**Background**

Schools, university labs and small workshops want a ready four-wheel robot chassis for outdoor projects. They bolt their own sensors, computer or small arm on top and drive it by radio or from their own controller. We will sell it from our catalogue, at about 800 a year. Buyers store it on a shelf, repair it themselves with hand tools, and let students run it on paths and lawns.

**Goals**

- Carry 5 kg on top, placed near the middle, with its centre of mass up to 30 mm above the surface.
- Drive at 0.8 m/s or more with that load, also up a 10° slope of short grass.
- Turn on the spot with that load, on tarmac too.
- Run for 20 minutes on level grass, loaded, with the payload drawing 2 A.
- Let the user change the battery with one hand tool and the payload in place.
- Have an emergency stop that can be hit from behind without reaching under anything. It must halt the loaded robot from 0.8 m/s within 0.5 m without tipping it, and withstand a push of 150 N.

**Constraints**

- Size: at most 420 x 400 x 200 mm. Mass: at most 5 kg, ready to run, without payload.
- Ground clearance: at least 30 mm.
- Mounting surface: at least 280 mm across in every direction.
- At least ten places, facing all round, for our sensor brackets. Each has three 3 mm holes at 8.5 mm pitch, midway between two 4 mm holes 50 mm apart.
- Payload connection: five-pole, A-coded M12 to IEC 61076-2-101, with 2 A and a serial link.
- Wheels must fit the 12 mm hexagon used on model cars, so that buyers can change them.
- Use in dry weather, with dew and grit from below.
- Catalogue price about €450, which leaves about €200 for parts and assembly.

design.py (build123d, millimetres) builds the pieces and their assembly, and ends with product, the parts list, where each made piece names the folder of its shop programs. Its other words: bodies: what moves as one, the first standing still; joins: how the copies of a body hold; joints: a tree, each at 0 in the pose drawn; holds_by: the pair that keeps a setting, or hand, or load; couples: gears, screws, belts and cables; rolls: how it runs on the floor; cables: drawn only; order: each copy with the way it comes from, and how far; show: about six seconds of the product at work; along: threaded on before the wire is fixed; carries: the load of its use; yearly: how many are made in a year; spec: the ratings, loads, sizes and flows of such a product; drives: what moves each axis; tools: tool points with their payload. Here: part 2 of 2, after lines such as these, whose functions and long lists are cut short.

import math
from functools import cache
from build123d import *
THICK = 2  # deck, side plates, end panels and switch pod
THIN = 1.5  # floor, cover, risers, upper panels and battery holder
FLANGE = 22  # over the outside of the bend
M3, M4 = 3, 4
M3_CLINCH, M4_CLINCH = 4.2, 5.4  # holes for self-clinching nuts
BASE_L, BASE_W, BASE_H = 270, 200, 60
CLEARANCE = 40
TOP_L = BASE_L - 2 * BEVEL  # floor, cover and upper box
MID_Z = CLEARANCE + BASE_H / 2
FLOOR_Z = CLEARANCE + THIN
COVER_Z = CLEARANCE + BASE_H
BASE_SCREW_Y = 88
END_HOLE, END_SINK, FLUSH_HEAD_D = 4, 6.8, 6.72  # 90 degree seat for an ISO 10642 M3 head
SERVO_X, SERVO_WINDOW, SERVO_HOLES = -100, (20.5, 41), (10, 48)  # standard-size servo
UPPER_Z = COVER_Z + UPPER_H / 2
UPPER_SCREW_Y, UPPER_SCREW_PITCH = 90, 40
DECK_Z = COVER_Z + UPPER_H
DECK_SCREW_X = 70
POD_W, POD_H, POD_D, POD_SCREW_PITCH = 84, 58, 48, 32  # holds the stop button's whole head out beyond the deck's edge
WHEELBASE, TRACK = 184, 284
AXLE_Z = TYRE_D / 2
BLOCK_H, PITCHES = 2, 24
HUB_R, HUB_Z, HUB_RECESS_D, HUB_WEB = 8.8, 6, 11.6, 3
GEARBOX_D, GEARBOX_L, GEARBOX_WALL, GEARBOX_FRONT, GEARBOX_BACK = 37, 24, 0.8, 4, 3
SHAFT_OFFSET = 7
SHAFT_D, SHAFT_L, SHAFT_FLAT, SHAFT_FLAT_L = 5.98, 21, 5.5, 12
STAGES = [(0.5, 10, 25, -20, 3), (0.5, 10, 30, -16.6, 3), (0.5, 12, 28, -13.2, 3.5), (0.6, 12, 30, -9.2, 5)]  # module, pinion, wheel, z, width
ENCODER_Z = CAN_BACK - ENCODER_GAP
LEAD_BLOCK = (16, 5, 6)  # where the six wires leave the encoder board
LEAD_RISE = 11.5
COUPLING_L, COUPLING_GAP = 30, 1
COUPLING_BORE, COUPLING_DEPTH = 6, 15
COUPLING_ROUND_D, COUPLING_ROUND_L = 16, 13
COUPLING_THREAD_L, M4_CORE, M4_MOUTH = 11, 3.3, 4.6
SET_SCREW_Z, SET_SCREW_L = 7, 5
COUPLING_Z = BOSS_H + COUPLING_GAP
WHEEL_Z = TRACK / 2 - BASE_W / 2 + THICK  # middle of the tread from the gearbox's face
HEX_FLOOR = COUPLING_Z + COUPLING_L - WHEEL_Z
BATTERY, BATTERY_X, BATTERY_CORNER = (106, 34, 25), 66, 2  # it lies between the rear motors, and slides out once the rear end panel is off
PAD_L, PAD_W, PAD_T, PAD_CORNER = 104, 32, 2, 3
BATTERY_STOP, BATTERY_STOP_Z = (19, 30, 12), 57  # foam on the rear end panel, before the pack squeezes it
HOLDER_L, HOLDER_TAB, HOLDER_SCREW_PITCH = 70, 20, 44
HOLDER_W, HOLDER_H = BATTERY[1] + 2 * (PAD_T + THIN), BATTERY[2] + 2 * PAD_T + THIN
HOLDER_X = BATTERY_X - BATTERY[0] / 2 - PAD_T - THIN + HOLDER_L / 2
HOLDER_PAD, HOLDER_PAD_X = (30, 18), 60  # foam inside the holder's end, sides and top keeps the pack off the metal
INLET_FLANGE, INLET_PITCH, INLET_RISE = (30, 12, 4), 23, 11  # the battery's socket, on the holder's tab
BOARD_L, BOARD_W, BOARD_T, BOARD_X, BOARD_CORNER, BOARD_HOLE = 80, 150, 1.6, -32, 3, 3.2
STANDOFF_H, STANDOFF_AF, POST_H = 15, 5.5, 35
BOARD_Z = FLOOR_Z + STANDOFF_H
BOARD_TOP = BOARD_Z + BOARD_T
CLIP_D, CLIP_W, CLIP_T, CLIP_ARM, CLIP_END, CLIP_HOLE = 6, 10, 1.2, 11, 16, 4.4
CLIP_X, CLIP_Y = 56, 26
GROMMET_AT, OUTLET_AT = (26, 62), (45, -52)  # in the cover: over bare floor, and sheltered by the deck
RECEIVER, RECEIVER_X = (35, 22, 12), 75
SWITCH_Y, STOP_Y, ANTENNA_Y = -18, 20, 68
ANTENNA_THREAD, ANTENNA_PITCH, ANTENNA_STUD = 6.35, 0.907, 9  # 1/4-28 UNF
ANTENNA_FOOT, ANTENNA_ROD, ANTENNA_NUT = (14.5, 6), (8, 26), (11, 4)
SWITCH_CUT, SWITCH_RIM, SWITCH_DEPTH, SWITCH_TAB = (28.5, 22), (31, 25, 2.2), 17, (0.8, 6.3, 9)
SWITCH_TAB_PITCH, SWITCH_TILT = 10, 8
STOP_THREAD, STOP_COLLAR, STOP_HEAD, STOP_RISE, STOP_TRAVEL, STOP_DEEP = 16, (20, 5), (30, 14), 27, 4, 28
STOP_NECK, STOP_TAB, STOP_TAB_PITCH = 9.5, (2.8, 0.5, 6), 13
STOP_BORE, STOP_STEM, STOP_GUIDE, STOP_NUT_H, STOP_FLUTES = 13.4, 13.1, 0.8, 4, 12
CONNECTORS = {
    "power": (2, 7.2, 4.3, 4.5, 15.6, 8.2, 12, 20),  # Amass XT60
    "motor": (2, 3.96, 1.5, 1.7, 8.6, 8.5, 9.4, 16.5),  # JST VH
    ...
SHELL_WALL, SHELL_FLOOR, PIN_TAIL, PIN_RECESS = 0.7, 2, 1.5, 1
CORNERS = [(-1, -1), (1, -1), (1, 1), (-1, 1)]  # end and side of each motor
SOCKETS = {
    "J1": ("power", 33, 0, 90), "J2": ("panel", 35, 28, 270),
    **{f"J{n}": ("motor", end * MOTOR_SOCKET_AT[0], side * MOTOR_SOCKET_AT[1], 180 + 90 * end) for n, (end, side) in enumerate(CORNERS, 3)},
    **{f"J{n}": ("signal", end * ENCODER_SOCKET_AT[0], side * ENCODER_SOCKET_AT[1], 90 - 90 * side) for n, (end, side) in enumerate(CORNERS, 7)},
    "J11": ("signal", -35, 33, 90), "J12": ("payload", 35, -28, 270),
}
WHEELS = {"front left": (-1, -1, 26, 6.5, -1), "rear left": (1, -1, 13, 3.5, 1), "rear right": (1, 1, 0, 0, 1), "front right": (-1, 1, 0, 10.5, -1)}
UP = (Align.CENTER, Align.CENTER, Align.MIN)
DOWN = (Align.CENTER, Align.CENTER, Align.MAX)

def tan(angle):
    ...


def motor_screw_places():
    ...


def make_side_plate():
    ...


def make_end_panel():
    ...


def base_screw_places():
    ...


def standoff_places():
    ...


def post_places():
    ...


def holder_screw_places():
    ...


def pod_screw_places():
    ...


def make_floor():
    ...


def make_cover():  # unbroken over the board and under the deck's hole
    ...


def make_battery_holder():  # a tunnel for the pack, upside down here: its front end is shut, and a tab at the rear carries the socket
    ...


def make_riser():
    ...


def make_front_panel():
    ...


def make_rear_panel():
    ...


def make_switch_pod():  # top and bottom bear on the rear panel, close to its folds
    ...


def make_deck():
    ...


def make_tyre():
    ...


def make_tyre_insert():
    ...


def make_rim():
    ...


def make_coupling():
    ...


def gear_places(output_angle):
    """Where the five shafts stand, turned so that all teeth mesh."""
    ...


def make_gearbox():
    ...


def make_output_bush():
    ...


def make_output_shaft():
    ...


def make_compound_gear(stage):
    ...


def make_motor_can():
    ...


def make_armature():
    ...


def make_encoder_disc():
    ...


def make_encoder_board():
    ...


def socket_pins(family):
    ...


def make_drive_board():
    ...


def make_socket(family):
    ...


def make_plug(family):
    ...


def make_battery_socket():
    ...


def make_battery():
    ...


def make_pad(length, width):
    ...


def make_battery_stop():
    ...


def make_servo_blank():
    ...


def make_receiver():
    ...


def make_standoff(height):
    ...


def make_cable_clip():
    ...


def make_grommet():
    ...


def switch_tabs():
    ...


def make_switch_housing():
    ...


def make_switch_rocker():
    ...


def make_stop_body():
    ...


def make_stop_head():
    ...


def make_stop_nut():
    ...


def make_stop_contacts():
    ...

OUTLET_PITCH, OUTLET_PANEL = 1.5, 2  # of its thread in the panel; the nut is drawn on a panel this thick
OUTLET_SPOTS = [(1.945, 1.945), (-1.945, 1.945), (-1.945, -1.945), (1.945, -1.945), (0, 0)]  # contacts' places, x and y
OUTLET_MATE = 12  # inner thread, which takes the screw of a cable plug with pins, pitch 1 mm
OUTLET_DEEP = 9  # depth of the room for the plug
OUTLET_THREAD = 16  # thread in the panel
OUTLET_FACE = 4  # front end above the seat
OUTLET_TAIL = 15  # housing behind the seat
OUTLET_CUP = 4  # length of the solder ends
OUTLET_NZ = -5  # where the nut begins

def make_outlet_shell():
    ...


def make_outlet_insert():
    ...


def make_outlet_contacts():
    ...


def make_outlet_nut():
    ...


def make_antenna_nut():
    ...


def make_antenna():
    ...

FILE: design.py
# ---------------------------------------------------------------- standard fasteners


def key_socket(across, z):
    with BuildSketch(Plane.XY.offset(z)) as socket:
        RegularPolygon(across / 2, 6, major_radius=False)
    return socket.sketch


def make_cap_screw(length):  # ISO 4762 M4
    with BuildPart() as screw:
        Cylinder(3.5, 4, align=UP)
        Cylinder(2, length, align=DOWN)
        chamfer(screw.edges().group_by(Axis.Z)[0] + screw.edges().group_by(Axis.Z)[-1], 0.4)
        extrude(key_socket(3, 4), amount=-2.2, mode=Mode.SUBTRACT)
    return screw.part


def make_button_screw(length):  # ISO 7380 M3
    with BuildPart() as screw:
        with BuildSketch(Plane.XZ):
            with BuildLine():
                Polyline((1.2, 1.65), (0, 1.65), (0, -length), (1.15, -length), (1.5, 0.35 - length), (1.5, 0), (2.85, 0), (2.85, 0.25))
                RadiusArc((2.85, 0.25), (1.2, 1.65), -3)
            make_face()
        revolve(axis=Axis.Z)
        extrude(key_socket(2, 1.65), amount=-1.1, mode=Mode.SUBTRACT)
    return screw.part


def make_countersunk_screw(length):  # ISO 10642 M3
    with BuildPart() as screw:
        with BuildSketch(Plane.XZ):
            Polygon((0, 0), (0, -length), (1.2, -length), (1.5, 0.3 - length), (1.5, 1.5 - FLUSH_HEAD_D / 2), (FLUSH_HEAD_D / 2, 0), align=None)
        revolve(axis=Axis.Z)
        extrude(key_socket(2, 0), amount=-1.1, mode=Mode.SUBTRACT)
    return screw.part


def make_set_screw():  # ISO 4026 M4
    with BuildPart() as screw:
        Cylinder(2, SET_SCREW_L, align=DOWN)
        chamfer(screw.edges().group_by(Axis.Z)[0], 0.45)
        extrude(key_socket(2, 0), amount=-1.5, mode=Mode.SUBTRACT)
    return screw.part


def make_washer(bore, outside, thickness):  # ISO 7089
    with BuildPart() as washer:
        Cylinder(outside / 2, thickness, align=UP)
        Hole(bore / 2)
    return washer.part


def make_clinch_nut(thread, shank, outside, height):
    with BuildPart() as nut:
        Cylinder(outside / 2, height, align=UP)
        Cylinder(shank / 2, 0.9, align=DOWN)
        Hole(thread / 2)
    return nut.part


# ---------------------------------------------------------------- places


def pointing(at, way):
    """A place whose z points along `way`; on an upright face its y points up."""
    way = Vector(way)
    return Plane(origin=at, x_dir=Vector(0, 0, 1).cross(way) if abs(way.Z) < 0.5 else (1, 0, 0), z_dir=way).location


WHEEL_WASHER, CLIP_WASHER = (4.3, 9, 0.8), (3.2, 7, 0.5)
SIDES = ENDS = (-1, 1)
MOTORS = [pointing((end * WHEELBASE / 2, side * (BASE_W / 2 - THICK), AXLE_Z), (0, side, 0)) for end, side, *_ in WHEELS.values()]
SHAFTS = [[motor * place for place in gear_places(spoke)] for motor, (_, _, spoke, *_) in zip(MOTORS, WHEELS.values())]
AXLES = [shafts[-1] for shafts in SHAFTS]
TYRES = [motor * Location((0, 0, WHEEL_Z), tread - 180 / PITCHES) * Rot(90 - 90 * way, 0, 0) for motor, (*_, tread, way) in zip(MOTORS, WHEELS.values())]
REAR = pointing((TOP_L / 2, 0, UPPER_Z), (1, 0, 0))
SWITCH, STOP, ANTENNA = REAR * Pos(SWITCH_Y, 0, POD_D), REAR * Pos(STOP_Y, 0, POD_D), REAR * Pos(ANTENNA_Y, 0)
RADIO = pointing((RECEIVER_X, BASE_W / 2 - THIN, UPPER_Z), (0, -1, 0))
OUTLET = Pos(*OUTLET_AT, COVER_Z)
INLET = pointing((HOLDER_X + HOLDER_L / 2 - THIN - INLET_FLANGE[2], 0, FLOOR_Z + HOLDER_H + INLET_RISE), (1, 0, 0))
PACK_Z = FLOOR_Z + PAD_T + BATTERY[2] / 2
HOLDER_PADS = [pointing((BATTERY_X - BATTERY[0] / 2, 0, FLOOR_Z + HOLDER_H - FLANGE + HOLDER_PAD[1] / 2), (-1, 0, 0)), Pos(HOLDER_PAD_X, 0, PACK_Z + BATTERY[2] / 2),
               *[pointing((HOLDER_PAD_X, side * BATTERY[1] / 2, PACK_Z), (0, side, 0)) for side in SIDES]]
PLUGS = {ref: Location((BOARD_X + x, y, BOARD_TOP), turn) for ref, (_, x, y, turn) in SOCKETS.items()}
CLIP_Z = FLOOR_Z + POST_H


def plugs_of(family):
    return [PLUGS[ref] for ref in SOCKETS if SOCKETS[ref][0] == family]


if __name__ == "__main__":
    side_plate, end_panel, riser = make_side_plate(), make_end_panel(), make_riser()
    rim, tyre, insert, coupling = make_rim(), make_tyre(), make_tyre_insert(), make_coupling()
    gearbox, bush, shaft, can, armature = make_gearbox(), make_output_bush(), make_output_shaft(), make_motor_can(), make_armature()
    gears, disc, encoder = [make_compound_gear(k) for k in range(3)], make_encoder_disc(), make_encoder_board()
    sockets, plugs = {f: make_socket(f) for f in CONNECTORS}, {f: make_plug(f) for f in CONNECTORS}
    standoff, post, clip, grommet = make_standoff(STANDOFF_H), make_standoff(POST_H), make_cable_clip(), make_grommet()
    m3x5, m3x6, m3x8, flush = make_button_screw(5), make_button_screw(6), make_button_screw(8), make_countersunk_screw(8)
    m4x6, m4x12, set_screw = make_cap_screw(6), make_cap_screw(12), make_set_screw()
    m3_nut, m4_nut = make_clinch_nut(M3, M3_CLINCH, 6.3, 1.5), make_clinch_nut(M4, M4_CLINCH, 7.9, 2)
    holder_pad = make_pad(*HOLDER_PAD)
    wheel_washer, clip_washer = make_washer(*WHEEL_WASHER), make_washer(*CLIP_WASHER)
    up, down = (0, 0, 1), (0, 0, -1)
    upper_screws = [(end, side * UPPER_SCREW_Y, UPPER_Z + row * UPPER_SCREW_PITCH / 2) for side in SIDES for end in ENDS for row in (-1, 1)]
    deck_screws = [(end * DECK_SCREW_X, side * UPPER_SCREW_Y) for side in SIDES for end in ENDS]
    end_screws = [(end, side * BASE_SCREW_Y) for side in SIDES for end in ENDS]
    set_screws = [((0, SHAFT_FLAT - SHAFT_D / 2 + SET_SCREW_L, 0), (0, 1, 0)), ((0, -SHAFT_D / 2 - SET_SCREW_L, 0), (0, -1, 0))]

    assembly = Compound(children=[
        Pos(0, 0, CLEARANCE) * make_floor(),  # Floor-1
        *[pointing((0, side * BASE_W / 2, MID_Z), (0, -side, 0)) * side_plate for side in SIDES],  # Side plate
        *[pointing((end * BASE_L / 2, 0, MID_Z), (-end, 0, 0)) * end_panel for end in ENDS],  # End panel
        Pos(0, 0, COVER_Z - THIN) * make_cover(),  # Cover-1
        Pos(SERVO_X, 0, COVER_Z) * make_servo_blank(),  # Servo blank-1
        *[pointing((0, side * BASE_W / 2, UPPER_Z), (0, -side, 0)) * riser for side in SIDES],  # Riser
        pointing((THIN - TOP_L / 2, 0, UPPER_Z), (-1, 0, 0)) * make_front_panel(),  # Front panel-1
        pointing((TOP_L / 2, 0, UPPER_Z), (-1, 0, 0)) * make_rear_panel(),  # Rear panel-1
        pointing((TOP_L / 2 + POD_D, 0, UPPER_Z), (-1, 0, 0)) * make_switch_pod(),  # Switch pod-1
        Pos(0, 0, DECK_Z) * make_deck(),  # Deck-1
        *[motor * gearbox for motor in MOTORS],  # Gearbox
        *[motor * bush for motor in MOTORS],  # Output bush
        *[motor * Pos(0, SHAFT_OFFSET) * can for motor in MOTORS],  # Motor can
        *[motor * Pos(0, SHAFT_OFFSET) * encoder for motor in MOTORS],  # Encoder board
        *[shafts[0] * armature for shafts in SHAFTS],  # Armature
        *[shafts[0] * disc for shafts in SHAFTS],  # Encoder disc
        *[shafts[1] * gears[0] for shafts in SHAFTS],  # First gear
        *[shafts[2] * gears[1] for shafts in SHAFTS],  # Second gear
        *[shafts[3] * gears[2] for shafts in SHAFTS],  # Third gear
        *[axle * shaft for axle in AXLES],  # Output shaft
        *[axle * Pos(0, 0, COUPLING_Z) * coupling for axle in AXLES],  # Coupling
        *[axle * Pos(0, 0, WHEEL_Z) * rim for axle in AXLES],  # Rim
        *[axle * Pos(0, 0, WHEEL_Z) * insert for axle in AXLES],  # Tyre insert
        *[place * tyre for place in TYRES],  # Tyre
        *[axle * Pos(0, 0, COUPLING_Z + SET_SCREW_Z) * pointing(at, way) * set_screw for axle in AXLES for at, way in set_screws],  # Set screw
        *[axle * Pos(0, 0, WHEEL_Z + HEX_FLOOR + HUB_WEB) * wheel_washer for axle in AXLES],  # Wheel washer
        *[axle * Pos(0, 0, WHEEL_Z + HEX_FLOOR + HUB_WEB + WHEEL_WASHER[2]) * m4x12 for axle in AXLES],  # Wheel screw
        *[motor * Pos(p.X, p.Y, THICK) * m3x5 for motor in MOTORS for p in motor_screw_places()],  # Motor screw
        *[pointing((x, y, FLOOR_Z + THICK), up) * m3_nut for x, y in base_screw_places()],  # Base nut
        *[pointing((x, y, COVER_Z - THIN - THICK), down) * m3_nut for x, y in base_screw_places()],  # Base nut
        *[pointing((end * (BASE_L / 2 - 2 * THICK), y, MID_Z), (-end, 0, 0)) * m3_nut for end, y in end_screws],  # Base nut
        *[pointing((x, y, DECK_Z - THIN), down) * m4_nut for x, y in deck_screws],  # Riser nut
        *[pointing((end * (TOP_L / 2 - 2 * THIN), y, z), (-end, 0, 0)) * m4_nut for end, y, z in upper_screws],  # Riser nut
        *[pointing((TOP_L / 2 - THIN, y, UPPER_Z + z), (-1, 0, 0)) * m3_nut for y, z in pod_screw_places()],  # Pod nut
        *[REAR * Pos(y, z, THICK) * m3x6 for y, z in pod_screw_places()],  # Pod screw
        *[pointing((x, y, CLEARANCE), down) * m3x6 for x, y in base_screw_places()],  # Floor screw
        *[pointing((x, y, COVER_Z + THIN), up) * m3x8 for x, y in base_screw_places()],  # Riser screw
        *[pointing((end * (BASE_L / 2 - (END_SINK - FLUSH_HEAD_D) / 2), y, MID_Z), (end, 0, 0)) * flush for end, y in end_screws],  # End screw
        *[pointing((end * TOP_L / 2, y, z), (end, 0, 0)) * m4x6 for end, y, z in upper_screws],  # Panel screw
        *[pointing((x, y, DECK_Z + THICK), up) * m4x6 for x, y in deck_screws],  # Deck screw
        Pos(BATTERY_X, 0, FLOOR_Z) * make_pad(PAD_L, PAD_W),  # Battery pad-1
        Pos(BATTERY_X, 0, FLOOR_Z + PAD_T) * make_battery(),  # Battery-1
        Pos(BASE_L / 2 - THICK - BATTERY_STOP[0] / 2, 0, BATTERY_STOP_Z) * make_battery_stop(),  # Battery stop-1
        pointing((HOLDER_X, 0, FLOOR_Z + HOLDER_H), down) * make_battery_holder(),  # Battery holder-1
        *[place * holder_pad for place in HOLDER_PADS],  # Holder pad
        *[Pos(x, y, FLOOR_Z + THIN) * m3_nut for x, y in holder_screw_places()],  # Holder nut
        *[pointing((x, y, CLEARANCE), down) * m3x6 for x, y in holder_screw_places()],  # Holder screw
        INLET * make_battery_socket(),  # Battery socket-1
        *[INLET * Pos(side * INLET_PITCH / 2, 0, INLET_FLANGE[2] + THIN) * m3x5 for side in SIDES],  # Socket screw
        *[Pos(x, y, FLOOR_Z) * standoff for x, y in standoff_places()],  # Board standoff
        *[Pos(x, y, FLOOR_Z) * post for x, y in post_places()],  # Clip post
        *[pointing((x, y, CLEARANCE), down) * m3x8 for x, y in standoff_places() + post_places()],  # Standoff screw
        Pos(BOARD_X, 0, BOARD_Z) * make_drive_board(),  # Drive board-1
        *[Pos(x, y, BOARD_TOP) * m3x8 for x, y in standoff_places()],  # Board screw
        *[place * sockets["power"] for place in plugs_of("power")],  # Power socket
        *[place * sockets["motor"] for place in plugs_of("motor")],  # Motor socket
        *[place * sockets["signal"] for place in plugs_of("signal")],  # Signal socket
        *[place * sockets["panel"] for place in plugs_of("panel")],  # Panel socket
        *[place * sockets["payload"] for place in plugs_of("payload")],  # Payload socket
        *[place * plugs["power"] for place in (*plugs_of("power"), INLET)],  # Power plug
        *[place * plugs["motor"] for place in plugs_of("motor")],  # Motor plug
        *[place * plugs["signal"] for place in plugs_of("signal")],  # Signal plug
        *[place * plugs["panel"] for place in plugs_of("panel")],  # Panel plug
        *[place * plugs["payload"] for place in plugs_of("payload")],  # Payload plug
        *[Location((CLIP_X, side * CLIP_Y, CLIP_Z), side * 90) * clip for side in SIDES],  # Cable clip
        *[Pos(x, y, CLIP_Z + 2 * CLIP_T) * clip_washer for x, y in post_places()],  # Clip washer
        *[Pos(x, y, CLIP_Z + 2 * CLIP_T + CLIP_WASHER[2]) * m3x8 for x, y in post_places()],  # Clip screw
        *[place * grommet for place in (Pos(*GROMMET_AT, COVER_Z), REAR)],  # Grommet
        RADIO * make_receiver(),  # Receiver-1
        SWITCH * make_switch_housing(),  # Main switch-1
        SWITCH * Pos(0, 0, SWITCH_RIM[2] / 2) * Rot(0, SWITCH_TILT, 0) * make_switch_rocker(),  # Switch rocker-1
        STOP * make_stop_body(),  # Stop button body-1
        STOP * make_stop_head(),  # Stop button head-1
        STOP * Pos(0, 0, -THICK) * make_stop_nut(),  # Stop button nut-1
        STOP * make_stop_contacts(),  # Stop button contacts-1
        OUTLET * make_outlet_shell(),  # Payload outlet-1
        OUTLET * make_outlet_insert(),  # Payload outlet insert-1
        OUTLET * make_outlet_contacts(),  # Payload outlet contacts-1
        OUTLET * Pos(0, 0, OUTLET_PANEL - THIN) * make_outlet_nut(),  # Payload outlet nut-1
        ANTENNA * make_antenna(),  # Antenna-1
        ANTENNA * Pos(0, 0, -THIN) * make_antenna_nut(),  # Antenna nut-1
    ])


# ---------------------------------------------------------------- cable ways


def point(place, *at):
    return (place * Pos(*at)).position


def cable(d, finish, *corners):
    """A lead along straight runs between `corners`, with bends of over three diameters."""
    corners = [Vector(c) for c in corners]
    ways = [(b - a).normalized() for a, b in zip(corners, corners[1:])]
    through = [(corners[0], ways[0])]
    for corner, before, after in zip(corners[1:], ways, ways[1:]):
        back = 3.6 * d * tan(before.get_angle(after) / 2)
        through += [(corner - before * back, before), (corner + after * back, after)]
    through.append((corners[-1], ways[-1]))
    return {"d": d, "finish": finish, "through": [["frame", [round(v, 2) for v in at], [round(v, 3) for v in way]] for at, way in through]}


def plug_top(ref, pole=None):
    family = SOCKETS[ref][0]
    return point(PLUGS[ref], 0 if pole is None else socket_pins(family)[pole][0], 0, CONNECTORS[family][7])


def level(at, z):
    return Vector(at.X, at.Y, z)


POWER_WIRE, MOTOR_WIRE, PANEL_WIRE, RADIO_WIRE = 3.2, 1.8, 1.5, 1  # 2.5, 0.75, 0.35 and 0.14 mm2
SIGNAL_LEAD, COAX = 2.6, 1.13  # four cores of 0.08 mm2; antenna lead
LOOP_X, LOOP_Z, LOOP_PITCH = 20, 48, 1.7  # the payload wires' loop, over bare floor beside the battery holder
RED, BLACK, GREY, YELLOW = "red rubber", "black rubber", "grey rubber", "yellow rubber"


def motor_cables(k):
    """Two power wires and the encoder lead of one gearmotor: inward past the encoder, the rear ones through their clip, and over the board to their plugs."""
    end, side = CORNERS[k]
    middle = CLIP_Z + CLIP_T + CLIP_D / 2
    leads = []
    plus, minus = plug_top(f"J{3 + k}", 0), plug_top(f"J{3 + k}", 1)
    over_plus, over_minus = (7, 13) if abs(plus.Y) < abs(minus.Y) else (13, 7)
    for d, finish, along, up, inward, across, rise, over, plug in (
        (MOTOR_WIRE, RED, 5, -1.3, 11.8, -1.2, -0.9, over_plus, plus),
        (MOTOR_WIRE, BLACK, -5, -1.3, 8.6, 1.2, -0.9, over_minus, minus),
        (SIGNAL_LEAD, GREY, 0, 1.2, 14, 0, 1.3, 24, plug_top(f"J{7 + k}")),
    ):
        start = point(MOTORS[k], -end * side * along, SHAFT_OFFSET + LEAD_RISE + up, ENCODER_Z - BOARD_T - LEAD_BLOCK[2])
        turn = start - Vector(0, side * inward, 0)
        if end > 0:
            way = [(CLIP_X + run, side * (CLIP_Y + across), middle + rise) for run in (CLIP_W, -CLIP_W)]
        else:
            way = [(plug.X - CLIP_W - 2 * across, turn.Y, turn.Z)]
        leads.append(cable(d, finish, start, turn, *way, level(plug, plug.Z + over), plug))
    return leads


def panel_cables():
    """Feed and return of the main switch, the link from there to the stop button, and the stop button's return; they have push-on terminals."""
    feed, switched = (point(SWITCH, x, y, -SWITCH_DEPTH - SWITCH_TAB[2]) for x, y in switch_tabs())
    link, coil = (point(STOP, 0, s * STOP_TAB_PITCH / 2, -STOP_DEEP - STOP_TAB[2]) for s in (1, -1))
    wires = []
    for pole, (finish, start, back, y, z) in enumerate(((RED, feed, 9, -3, 0), (RED, switched, 5, 0, 3), (YELLOW, coil, 6, 3, -3))):
        out, inside = start - Vector(back, 0, 0), point(REAR, y, z, -10)
        drop, plug = Vector(GROMMET_AT[0] + 3, GROMMET_AT[1] + 2 - 3 * pole, inside.Z), plug_top("J2", pole)
        wires.append(cable(PANEL_WIRE, finish, start, out, point(REAR, y, z, 7), inside, drop, level(drop, plug.Z + 6), level(plug, plug.Z + 6), plug))
    beside = switched + Vector(0, 0, 2)
    return [*wires, cable(PANEL_WIRE, RED, beside, beside - Vector(5, 0, 0), link - Vector(8, 0, 0), link)]


def battery_cables(finish, pole):
    """The pack's own lead to the socket on the holder, and the lead from there to the board."""
    across = socket_pins("power")[pole][0]
    plug, tail, board = point(INLET, across, 0, CONNECTORS["power"][7]), point(INLET, across, 0, -BOARD_T - PIN_TAIL), plug_top("J1", pole)
    start, z = Vector(BATTERY_X + BATTERY[0] / 2 - 5, plug.Y, FLOOR_Z + PAD_T + BATTERY[2]), board.Z + 13
    return [cable(POWER_WIRE, finish, start, level(start, plug.Z), plug),
            cable(POWER_WIRE, finish, tail, tail - Vector(10, 0, 0), level(tail, z) - Vector(35, 0, 0), level(board, z), board)]


def payload_cables():
    """Plus (pin 1), minus (3), serial out (5), serial in (4) and reset (2), from the outlet to the board, with a loop that lets the cover stand on its edge."""
    wires = []
    for pole, (finish, spot, layer) in enumerate(((RED, 1, 4), (BLACK, 3, 1), (GREY, 4, 3), (GREY, 2, 2), (YELLOW, 0, 0))):
        start, plug = point(OUTLET, *OUTLET_SPOTS[spot], -OUTLET_TAIL - OUTLET_CUP), plug_top("J12", pole)
        x, low, high = LOOP_X + pole * LOOP_PITCH, LOOP_Z + layer * LOOP_PITCH, plug.Z + 7
        wires.append(cable(PANEL_WIRE, finish, start, level(start, low), (x, start.Y, low), (x, plug.Y, low), (x, plug.Y, high), level(plug, high), plug))
    return wires


def receiver_cables():
    """Plus, minus and two channels through the cover to the board, and the antenna's lead."""
    wires = []
    for pole, finish in enumerate((RED, BLACK, GREY, GREY)):
        start, plug = point(RADIO, -RECEIVER[0] / 2, 0, RECEIVER[2] / 2 - socket_pins("signal")[pole][0]), plug_top("J11", pole)
        drop = Vector(GROMMET_AT[0] - 1 - pole, GROMMET_AT[1] - 3 + 2 * pole, start.Z)
        wires.append(cable(RADIO_WIRE, finish, start, (drop.X, start.Y, start.Z), drop, level(drop, COVER_Z - 8), level(plug, COVER_Z - 8), plug))
    back, stud, run = point(RADIO, RECEIVER[0] / 2, 0, RECEIVER[2] / 2), point(ANTENNA, 0, 0, -ANTENNA_STUD), Vector(6, 0, 0)
    return [*wires, cable(COAX, BLACK, back, back + run, stud - run, stud)]


# ---------------------------------------------------------------- product


def copies(name, *numbers):
    return [f"{name}-{n}" for n in numbers]


def span(name, first, last):
    return copies(name, *range(first, last + 1))


def put(names, way=None, travel=15, **more):
    return {"put": names, **({"from": list(way), "travel": travel} if way else {}), **more}


def sheet(folder):
    return {"folder": folder, "material": "aluminium 5052-H32", "finish": "#33393c anodised aluminium"}


def bought(name, material, finish, grams, **more):
    return {"bought": name, "material": material, "finish": finish, "grams": grams, **more}


def thread(male, d, pitch, start, end):
    return {"male": male, "d": d, "pitch": pitch, "from": list(start), "to": list(end)}


GEARMOTOR = "gear motor with 37 mm spur gearbox 43.8:1, 12 V, 251 rpm, 1.77 N m and 7 A stalled, Hall encoder"
ROCKER = "KCD4 rocker switch, 1 pole, 16 A, snap-in"
STOP_BUTTON = "latching emergency stop switch, M16, 30 mm mushroom, 1 NC contact 5 A"
M12_SOCKET = "circular connector M12 A, 5 pins, panel, front mount, 60 V, 4 A"
STUB_ANTENNA = "panel-mount stub antenna 2.4 GHz, 1/4-28 stud with nut, coaxial lead with U.FL plug"
GEAR_NAMES = ["Armature", "First gear", "Second gear", "Third gear", "Output shaft"]
MOTOR_PARTS = ["Gearbox", "Output bush", "Motor can", "Encoder board", "Encoder disc", *GEAR_NAMES]
CONNECTOR_COUNTS = {"Power": 1, "Motor": 4, "Signal": 5, "Panel": 1, "Payload": 1}
NUMBERED = list(enumerate(WHEELS, 1))
RATED_TORQUE, STALL_TORQUE, WHEEL_RPM = 0.5, 1.77, 251  # N m and unloaded speed at each wheel, at 12 V
IDLE_AMPS, STALL_AMPS, LIMIT_AMPS = 0.35, 7, 3.78  # of one motor; its driver holds it to the last
PEAK_TORQUE = round(STALL_TORQUE * (LIMIT_AMPS - IDLE_AMPS) / (STALL_AMPS - IDLE_AMPS), 2)
PAYLOAD = 5


def shaft_names(wheel):
    return [f"{wheel} rotor", f"{wheel} first gear", f"{wheel} second gear", f"{wheel} third gear", f"{wheel} wheel"]


def side_steps(s, side):
    """A side plate with its clinch nuts and two gearmotors."""
    inward, motors = (0, -side, 0), (1 + 2 * s, 2 + 2 * s)
    return [
        put([f"Side plate-{s + 1}"]),
        put(span("Base nut", 1 + 3 * s, 3 + 3 * s), (0, 0, 1), 5),
        put(span("Base nut", 7 + 3 * s, 9 + 3 * s), (0, 0, -1), 5),
        put([f"Base nut-{13 + 2 * s}"], (1, 0, 0), 5),
        put([f"Base nut-{14 + 2 * s}"], (-1, 0, 0), 5),
        *[step for n in motors for step in (put([f"{part}-{n}" for part in MOTOR_PARTS], inward, 50), put(span("Motor screw", 6 * n - 5, 6 * n), (0, side, 0)))],
    ]


def riser_steps(s):
    return [
        put([f"Riser-{s + 1}"]),
        put(span("Riser nut", 1 + 2 * s, 2 + 2 * s), (0, 0, -1), 5),
        put(span("Riser nut", 5 + 4 * s, 6 + 4 * s), (1, 0, 0), 5),
        put(span("Riser nut", 7 + 4 * s, 8 + 4 * s), (-1, 0, 0), 5),
    ]


def axle_way(n, *way):
    return [round(v, 4) for v in point(AXLES[n - 1], *way) - AXLES[n - 1].position]


product = {
    "name": "Four-wheel outdoor robot chassis",
    "yearly": 800,
    "pieces": {
        "Floor": sheet("floor"),
        "Side plate": sheet("side_plate"),
        "End panel": sheet("end_panel"),
        "Cover": sheet("cover"),
        "Riser": sheet("riser"),
        "Front panel": sheet("front_panel"),
        "Rear panel": sheet("rear_panel"),
        "Switch pod": sheet("switch_pod"),
        "Battery holder": sheet("battery_holder"),
        "Deck": sheet("deck"),

        "Coupling": {"folder": "coupling", "material": "brass C360", "finish": "brass", "threads": [
            thread(False, 4, 0.7, (0, 0, COUPLING_L), (0, 0, COUPLING_L - COUPLING_THREAD_L)),
            *[thread(False, 4, 0.7, (0, s * COUPLING_ROUND_D / 2, SET_SCREW_Z), (0, s * COUPLING_BORE / 2, SET_SCREW_Z)) for s in SIDES]]},
        "Rim": {"folder": "rim", "material": "PA6", "finish": "#96e614 plastic"},
        "Tyre": {"folder": "tyre", "material": "rubber NR", "finish": "black rubber"},
        "Tyre insert": {"folder": "tyre_insert", "material": "foam", "finish": "grey foam"},
        "Battery pad": {"folder": "battery_pad", "material": "foam", "finish": "black foam"},
        "Holder pad": {"folder": "holder_pad", "material": "foam", "finish": "black foam"},
        "Battery stop": {"folder": "battery_stop", "material": "foam", "finish": "black foam"},
        "Servo blank": {"folder": "servo_blank", "material": "rubber EPDM", "finish": "black rubber"},
        "Drive board": {"folder": "drive_board", "material": "FR4", "finish": "green"},
        "Gearbox": bought(GEARMOTOR, "steel", "zinc steel", 50, threads=[thread(False, 3, 0.5, (p.X, p.Y, 0), (p.X, p.Y, -GEARBOX_FRONT)) for p in motor_screw_places()]),
        "Output bush": bought(GEARMOTOR, "sintered bronze", "bronze", 2),
        "Output shaft": bought(GEARMOTOR, "hardened steel", "steel", 15),
        "First gear": bought(GEARMOTOR, "hardened steel", "steel", 3.5),
        "Second gear": bought(GEARMOTOR, "hardened steel", "steel", 5),
        "Third gear": bought(GEARMOTOR, "hardened steel", "steel", 5.5),
        "Motor can": bought(GEARMOTOR, "steel", "zinc steel", 72),
        "Armature": bought(GEARMOTOR, "steel", "copper", 45),
        "Encoder disc": bought(GEARMOTOR, "ferrite", "black plastic", 2.5),
        "Encoder board": bought(GEARMOTOR, "FR4", "green plastic", 4.5),
        "Battery": bought("lithium polymer battery pack 3S 11.1 V 2.2 Ah, 40 A, with balancing protection board and thermistor", "lithium polymer", "blue plastic", 185),
        "Receiver": bought("radio receiver 2.4 GHz, 5 V 30 mA, with fail-safe, U.FL antenna socket and adhesive pad", "ABS", "black plastic", 8),
        "Main switch": bought(ROCKER, "PA66", "black plastic", 10.9),
        "Switch rocker": bought(ROCKER, "PA66", "black plastic", 3.6),
        "Stop button body": bought(STOP_BUTTON, "PA6", "yellow plastic", 5, threads=[thread(True, STOP_THREAD, 1, (0, 0, -STOP_NECK), (0, 0, -0.5))]),
        "Stop button head": bought(STOP_BUTTON, "PA6", "red plastic", 6),
        "Stop button nut": bought(STOP_BUTTON, "PA6", "grey plastic", 1.5, threads=[thread(False, STOP_THREAD, 1, (0, 0, -STOP_NUT_H), (0, 0, 0))]),
        "Stop button contacts": bought(STOP_BUTTON, "PA6", "grey plastic", 5),
        "Payload outlet": bought(M12_SOCKET, "brass, nickel plated", "nickel", 18, threads=[
            thread(True, OUTLET_THREAD, OUTLET_PITCH, (0, 0, -OUTLET_TAIL), (0, 0, 0)), thread(False, OUTLET_MATE, 1, (0, 0, OUTLET_FACE - OUTLET_DEEP), (0, 0, OUTLET_FACE))]),
        "Payload outlet insert": bought(M12_SOCKET, "pa66", "black plastic", 2),
        "Payload outlet contacts": bought(M12_SOCKET, "brass, gold plated", "gold", 0.96),
        "Payload outlet nut": bought(M12_SOCKET, "brass, nickel plated", "nickel", 2.8, threads=[thread(False, OUTLET_THREAD, OUTLET_PITCH, (0, 0, OUTLET_NZ), (0, 0, -OUTLET_PANEL))]),
        "Antenna": bought(STUB_ANTENNA, "ABS", "black plastic", 7, threads=[thread(True, ANTENNA_THREAD, ANTENNA_PITCH, (0, 0, -ANTENNA_STUD), (0, 0, 0))]),
        "Antenna nut": bought(STUB_ANTENNA, "brass", "nickel", 2.5, threads=[thread(False, ANTENNA_THREAD, ANTENNA_PITCH, (0, 0, -ANTENNA_NUT[1]), (0, 0, 0))]),
        "Power socket": bought("XT60 board connector, 2 poles, 30 A", "PA6", "yellow plastic", 3),
        "Battery socket": bought("XT60 panel connector with two M3 inserts, 2 poles, 30 A", "PA6", "yellow plastic", 5, threads=[
            thread(False, 3, 0.5, (side * INLET_PITCH / 2, 0, INLET_FLANGE[2]), (side * INLET_PITCH / 2, 0, 0)) for side in SIDES]),
        "Power plug": bought("XT60 cable plug, 2 poles, 30 A", "PA6", "yellow plastic", 3.5),
        "Motor socket": bought("JST VH board connector, 2 poles, 10 A", "PA6", "white plastic", 0.6),
        "Motor plug": bought("JST VH cable plug, 2 poles, 10 A", "PA6", "white plastic", 0.8),
        "Signal socket": bought("JST XH board connector, 4 poles, 3 A", "PA6", "white plastic", 0.4),
        "Signal plug": bought("JST XH cable plug, 4 poles, 3 A", "PA6", "white plastic", 0.4),
        "Panel socket": bought("JST XH board connector, 3 poles, 3 A", "PA6", "white plastic", 0.3),
        "Panel plug": bought("JST XH cable plug, 3 poles, 3 A", "PA6", "white plastic", 0.3),
        "Payload socket": bought("JST XH board connector, 5 poles, 3 A", "PA6", "white plastic", 0.45),
        "Payload plug": bought("JST XH cable plug, 5 poles, 3 A", "PA6", "white plastic", 0.45),
        "Board standoff": bought("nylon hexagon spacer M3 x 15, tapped through", "PA6", "white plastic", 0.35, threads=[thread(False, 3, 0.5, (0, 0, 0), (0, 0, STANDOFF_H))]),
        "Clip post": bought("brass hexagon spacer M3 x 35, tapped through", "brass", "brass", 6, threads=[thread(False, 3, 0.5, (0, 0, 0), (0, 0, POST_H))]),
        "Cable clip": bought("nylon P-clip 6 mm, 10 wide, M4, black", "PA6", "black plastic", 0.65, flexible=True),
        "Grommet": bought("rubber grommet for a 20 mm hole, 20 x 15, 1.5 mm panel", "rubber", "black rubber", 1.9, flexible=True),
        "Base nut": {"bought": "CLINCH M3"},
        "Riser nut": {"bought": "CLINCH M4"},
        "Pod nut": {"bought": "CLINCH M3"},
        "Holder nut": {"bought": "CLINCH M3"},
        # Motor, set and wheel screws go in with medium threadlocker.
        "Motor screw": {"bought": "ISO7380 M3x5", "finish": "zinc steel"},
        "Floor screw": {"bought": "ISO7380 M3x6", "finish": "zinc steel"},
        "Standoff screw": {"bought": "ISO7380 M3x8", "finish": "zinc steel"},
        "Board screw": {"bought": "ISO7380 M3x8", "finish": "zinc steel"},
        "Pod screw": {"bought": "ISO7380 M3x6", "finish": "zinc steel"},
        "Holder screw": {"bought": "ISO7380 M3x6", "finish": "zinc steel"},
        "Socket screw": {"bought": "ISO7380 M3x5", "finish": "zinc steel"},
        "Riser screw": {"bought": "ISO7380 M3x8", "finish": "zinc steel"},
        "Clip screw": {"bought": "ISO7380 M3x8", "finish": "zinc steel"},
        "Clip washer": {"bought": "ISO7089 M3"},
        "End screw": {"bought": "ISO10642 M3x8", "finish": "stainless steel"},
        "Panel screw": {"bought": "ISO4762 M4x6", "finish": "stainless steel"},
        "Deck screw": {"bought": "ISO4762 M4x6", "finish": "stainless steel"},
        "Wheel screw": {"bought": "ISO4762 M4x12", "finish": "stainless steel"},
        "Wheel washer": {"bought": "ISO7089 M4"},
        "Set screw": {"bought": "ISO4026 M4x5", "finish": "zinc steel"},
    },
    "bodies": {
        "frame": ["Floor-1"],
        **{f"{wheel} wheel": [f"{part}-{n}" for part in ("Output shaft", "Coupling", "Rim", "Tyre insert", "Tyre", "Wheel washer", "Wheel screw")] + copies("Set screw", 2 * n - 1, 2 * n) for n, wheel in NUMBERED},
        **{f"{wheel} rotor": [f"Armature-{n}", f"Encoder disc-{n}"] for n, wheel in NUMBERED},
        **{shaft_names(wheel)[k]: [f"{GEAR_NAMES[k]}-{n}"] for n, wheel in NUMBERED for k in (1, 2, 3)},
        "rocker": ["Switch rocker-1"],
        "stop head": ["Stop button head-1"],
    },
    "joins": [
        *[[f"Base nut-{n}", f"Side plate-{side}", "press"] for n, side in enumerate([1, 1, 1, 2, 2, 2] * 2 + [1, 1, 2, 2], 1)],
        *[[f"Riser nut-{n}", f"Riser-{side}", "press"] for n, side in enumerate([1, 1, 2, 2] + [1] * 4 + [2] * 4, 1)],
        *[[nut, "Rear panel-1", "press"] for nut in span("Pod nut", 1, 4)],
        *[[nut, "Battery holder-1", "press"] for nut in span("Holder nut", 1, 4)],
        *[[f"Tyre-{n}", f"Rim-{n}", "glue"] for n, _ in NUMBERED],
        *[[f"{kind} socket-{n}", "Drive board-1", "solder"] for kind, count in CONNECTOR_COUNTS.items() for n in range(1, count + 1)],
        # The plugs pull out by hand: the XT60 holds by its sprung pins, the VH by a latch, the XH by ramps
        *[[f"{kind} plug-{n}", f"{kind} socket-{n}", "press"] for kind, count in CONNECTOR_COUNTS.items() for n in range(1, count + 1)],
        ["Power plug-2", "Battery socket-1", "press"],
        *[["Payload outlet insert-1", part, "glue"] for part in ("Payload outlet-1", "Payload outlet contacts-1")],  # potted, as sold
        ["Battery pad-1", "Floor-1", "glue"],
        *[[pad, "Battery holder-1", "glue"] for pad in span("Holder pad", 1, 4)],
        ["Battery stop-1", "End panel-2", "glue"],
        ["Servo blank-1", "Cover-1", "glue"],
        ["Receiver-1", "Riser-2", "glue"],
        ["Main switch-1", "Switch pod-1", "snap"],
    ],
    "joints": [
        *[{"name": shaft_names(wheel)[k], "type": "hinge", "on": "frame", "moves": shaft_names(wheel)[k], "axis": [0, -1, 0],
           "at": list(point(SHAFTS[n - 1][k], 0, 0, 0 if k == 4 else STAGES[k][3]))} for n, wheel in NUMBERED for k in (4, 3, 2, 1, 0)],
        {"name": "main switch", "type": "hinge", "on": "frame", "moves": "rocker", "at": list(point(SWITCH, 0, 0, SWITCH_RIM[2] / 2)), "axis": [0, 0, 1],
         "range": [-2 * SWITCH_TILT, 0], "holds_by": ["Switch rocker-1", "Main switch-1"]},
        {"name": "stop button", "type": "slide", "on": "frame", "moves": "stop head", "at": list(point(STOP, 0, 0, STOP_RISE)), "axis": [-1, 0, 0],
         "range": [0, STOP_TRAVEL], "holds_by": ["Stop button head-1", "Stop button body-1"]},
    ],
    "couples": [
        {"follows": shaft_names(wheel)[k], "drive": shaft_names(wheel)[k + 1], "ratio": -STAGES[k][2] / STAGES[k][1], "between": [f"{GEAR_NAMES[k]}-{n}", f"{GEAR_NAMES[k + 1]}-{n}"]}
        for n, wheel in NUMBERED for k in (3, 2, 1, 0)
    ],
    "drives": [{"joint": f"{wheel} wheel", "by": [f"Motor can-{n}", f"Armature-{n}"], "rated": RATED_TORQUE, "peak": PEAK_TORQUE, "speed": WHEEL_RPM * 6} for n, wheel in NUMBERED],
    "rolls": {"along": [-1, 0, 0], "wheels": [[f"{wheel} wheel", f"Tyre-{n}"] for n, wheel in NUMBERED]},
    "tools": [{"on": "Deck-1", "at": [0, 0, DECK_Z + THICK], "payload_kg": PAYLOAD}],
    "carries": [{"on": ["Deck-1"], "newtons": 10 * PAYLOAD}],
    # Battery rail, 11.1 V (12.6 full, 9.9 empty), 17 A at most: pack, socket on the holder, J1, 20 A fuse F1. The pack is taken out and charged on a balance charger.
    # Control rail, 11.1 V, 0.3 A: 4 A resettable fuse F2, J2, main switch, J2. It feeds controller A1, regulator U5 and, through the stop button, the coils of K1 and K2.
    # Payload rail, 11.1 V, 2 A: control rail, 3 A resettable fuse F3, J12, pins 1 and 3 of the M12 outlet in the cover. The outlet also has A1's serial port and reset, for commands, odometry and programming.
    # Motor rail, 11.1 V, 9 A rated and 15 A peak: from F1 through Q1 and Q2, which are on only while the coils are, and take 3 ms to charge the capacitors, at 4 A.
    # Each motor has a red and a black wire and a bridge of its own, of a driver and four 12 milliohm transistors: U1 and J3 front left, U2 and J4 rear left, U3 and J5 rear right, U4 and J6 front right.
    # A bridge limits its current to 3.78 A, at which it loses 1 W, shuts off when shorted, and reports the current to A1, whose program allows over 2.25 A for 10 s, and for 1 s if the encoder stands still.
    # Logic rail, 5 V, 0.1 A: U5, for the encoders (grey leads, J7 to J10) and the receiver (four wires, J11), all read by A1. The antenna stands outside the metal box.
    # The stop button, the main switch or a dead pack drops K1 (left) and K2 (right), which take each motor off its bridge and put it on a 3.3 ohm resistor, 2.4 A at first; the bridges go to sleep.
    # So braked, the laden robot stays upright, stops in 0.2 m from 0.8 m/s and in 0.55 m from top speed, and rolls down 15 degrees at 0.5 m/s. There are no holding brakes or fans.
    # A1 senses the coils' voltage, so that its program can keep the bridges off after a stop until the sticks are centred.
    "cables": [
        *[lead for k in range(len(WHEELS)) for lead in motor_cables(k)],
        *battery_cables(BLACK, 0),
        *battery_cables(RED, 1),
        *panel_cables(),
        *payload_cables(),
        *receiver_cables(),
    ],
    "order": [
        put(["Floor-1"]),
        put(span("Board standoff", 1, 6) + span("Clip post", 1, 2), (0, 0, 1)),
        put(span("Standoff screw", 1, 8), (0, 0, -1)),
        put(["Battery pad-1"], (0, 0, 1)),
        {"group": "holder", "steps": [
            put(["Battery holder-1"]),
            put(span("Holder nut", 1, 4), (0, 0, 1), 35),
            *[put([f"Holder pad-{n}"], way, 10) for n, way in enumerate(((1, 0, 0), (0, 0, -1), (0, 1, 0), (0, -1, 0)), 1)],
            put(["Battery socket-1"], (-1, 0, 0)),
            put(span("Socket screw", 1, 2), (1, 0, 0))]},
        put(["@holder"], (0, 0, 1), 40),
        put(span("Holder screw", 1, 4), (0, 0, -1)),
        {"group": "board", "steps": [put(["Drive board-1"]), put([f"{kind} socket-{n}" for kind, count in CONNECTOR_COUNTS.items() for n in range(1, count + 1)], (0, 0, 1))]},
        put(["@board"], (0, 0, 1), 40),
        put(span("Board screw", 1, 6), (0, 0, 1)),
        {"group": "left side", "steps": side_steps(0, -1)},
        put(["@left side"], (0, 0, 1), 70),
        {"group": "right side", "steps": side_steps(1, 1)},
        put(["@right side"], (0, 0, 1), 70),
        put(span("Floor screw", 1, 6), (0, 0, -1)),  # tightened once the end panels have squared the box
        put(["End panel-1"], (-1, 0, 0), 30),
        put(copies("End screw", 1, 3), (-1, 0, 0)),
        put(["Battery-1"], (1, 0, 0), 120),
        put(["Power plug-2"], (1, 0, 0), 50),
        {"group": "battery door", "steps": [put(["End panel-2"]), put(["Battery stop-1"], (-1, 0, 0))]},
        put(["@battery door"], (1, 0, 0), 30),
        put(copies("End screw", 2, 4), (1, 0, 0)),
        *[step for n, _ in NUMBERED for step in (
            put([f"Coupling-{n}"], axle_way(n, 0, 0, 1), 25),
            put([f"Set screw-{2 * n - 1}"], axle_way(n, 0, 1, 0), 10),
            put([f"Set screw-{2 * n}"], axle_way(n, 0, -1, 0), 10))],
        put(span("Cable clip", 1, 2), (0, 0, 1), 40),
        put(span("Clip washer", 1, 2), (0, 0, 1), 40),
        put(span("Clip screw", 1, 2), (0, 0, 1), 40),
        put([f"{kind} plug-{n}" for kind, count in CONNECTOR_COUNTS.items() for n in range(1, count + 1)], (0, 0, 1), 50),
        {"group": "cover", "steps": [
            put(["Cover-1"]),
            put(["Servo blank-1", "Grommet-1"], (0, 0, 1)),
            put(["Payload outlet-1", "Payload outlet insert-1", "Payload outlet contacts-1"], (0, 0, 1), 25),
            put(["Payload outlet nut-1"], (0, 0, -1), 25)]},
        put(["@cover"], (0, 0, 1), 40),  # the free ends of the switch and receiver wires go up through the grommet, and are pushed on later
        {"group": "left riser", "steps": riser_steps(0)},
        put(["@left riser"], (0, 0, 1), 30),
        {"group": "right riser", "steps": [*riser_steps(1), put(["Receiver-1"], (0, -1, 0), 25)]},
        put(["@right riser"], (0, 0, 1), 30),
        put(span("Riser screw", 1, 6), (0, 0, 1), 80),
        put(["Front panel-1"], (-1, 0, 0), 30),
        put(copies("Panel screw", 1, 2, 5, 6), (-1, 0, 0)),
        {"group": "pod", "steps": [
            put(["Switch pod-1"]),
            put(["Main switch-1", "Switch rocker-1"], (1, 0, 0), 35),
            put(["Stop button body-1", "Stop button head-1"], (1, 0, 0)),
            put(["Stop button nut-1"], (-1, 0, 0), 50),
            put(["Stop button contacts-1"], (-1, 0, 0), 50)]},
        {"group": "rear panel", "steps": [
            put(["Rear panel-1"]),
            put(span("Pod nut", 1, 4), (-1, 0, 0), 25),
            put(["Grommet-2", "Antenna-1"], (1, 0, 0)),
            put(["Antenna nut-1"], (-1, 0, 0), 25)]},
        put(["@rear panel"], (1, 0, 0), 50),
        put(copies("Panel screw", 3, 4, 7, 8), (1, 0, 0)),
        put(["@pod"], (1, 0, 0), 30),
        put(span("Pod screw", 1, 4), (1, 0, 0), 60),
        put(["Deck-1"], (0, 0, 1), 30),
        put(span("Deck screw", 1, 4), (0, 0, 1)),
        *[step for n, wheel in NUMBERED for step in (
            {"group": f"{wheel} wheel", "steps": [put([f"Rim-{n}"]), put([f"Tyre insert-{n}"], axle_way(n, 0, 0, 1), 70), put([f"Tyre-{n}"], axle_way(n, 0, 0, 1), 80)]},
            put([f"@{wheel} wheel"], axle_way(n, 0, 0, 1), 50),
            put([f"Wheel washer-{n}"], axle_way(n, 0, 0, 1), 50),
            put([f"Wheel screw-{n}"], axle_way(n, 0, 0, 1), 60))],
    ],
    "show": [
        {"move": {"roll": 400}, "seconds": 2},
        {"move": {"roll": -200}, "seconds": 2.5},
        {"move": {"roll": 0}, "seconds": 1.2},
        {"move": {"stop button": STOP_TRAVEL}, "seconds": 0.3},
        {"move": {"main switch": -2 * SWITCH_TILT}, "seconds": 0.3},
    ],
    "spec": {
        "size": [375, 355, None], "grams": 3600, "volts": 11.1,
        "loads": [
            *[{"joint": f"{wheel} wheel", "newton_metres": STALL_TORQUE} for wheel in WHEELS],
            {"on": "Stop button body-1", "newtons": 150, "way": [-1, 0, 0], "at": list(point(STOP, 0, 0, STOP_COLLAR[1]))},
        ],
    },
}
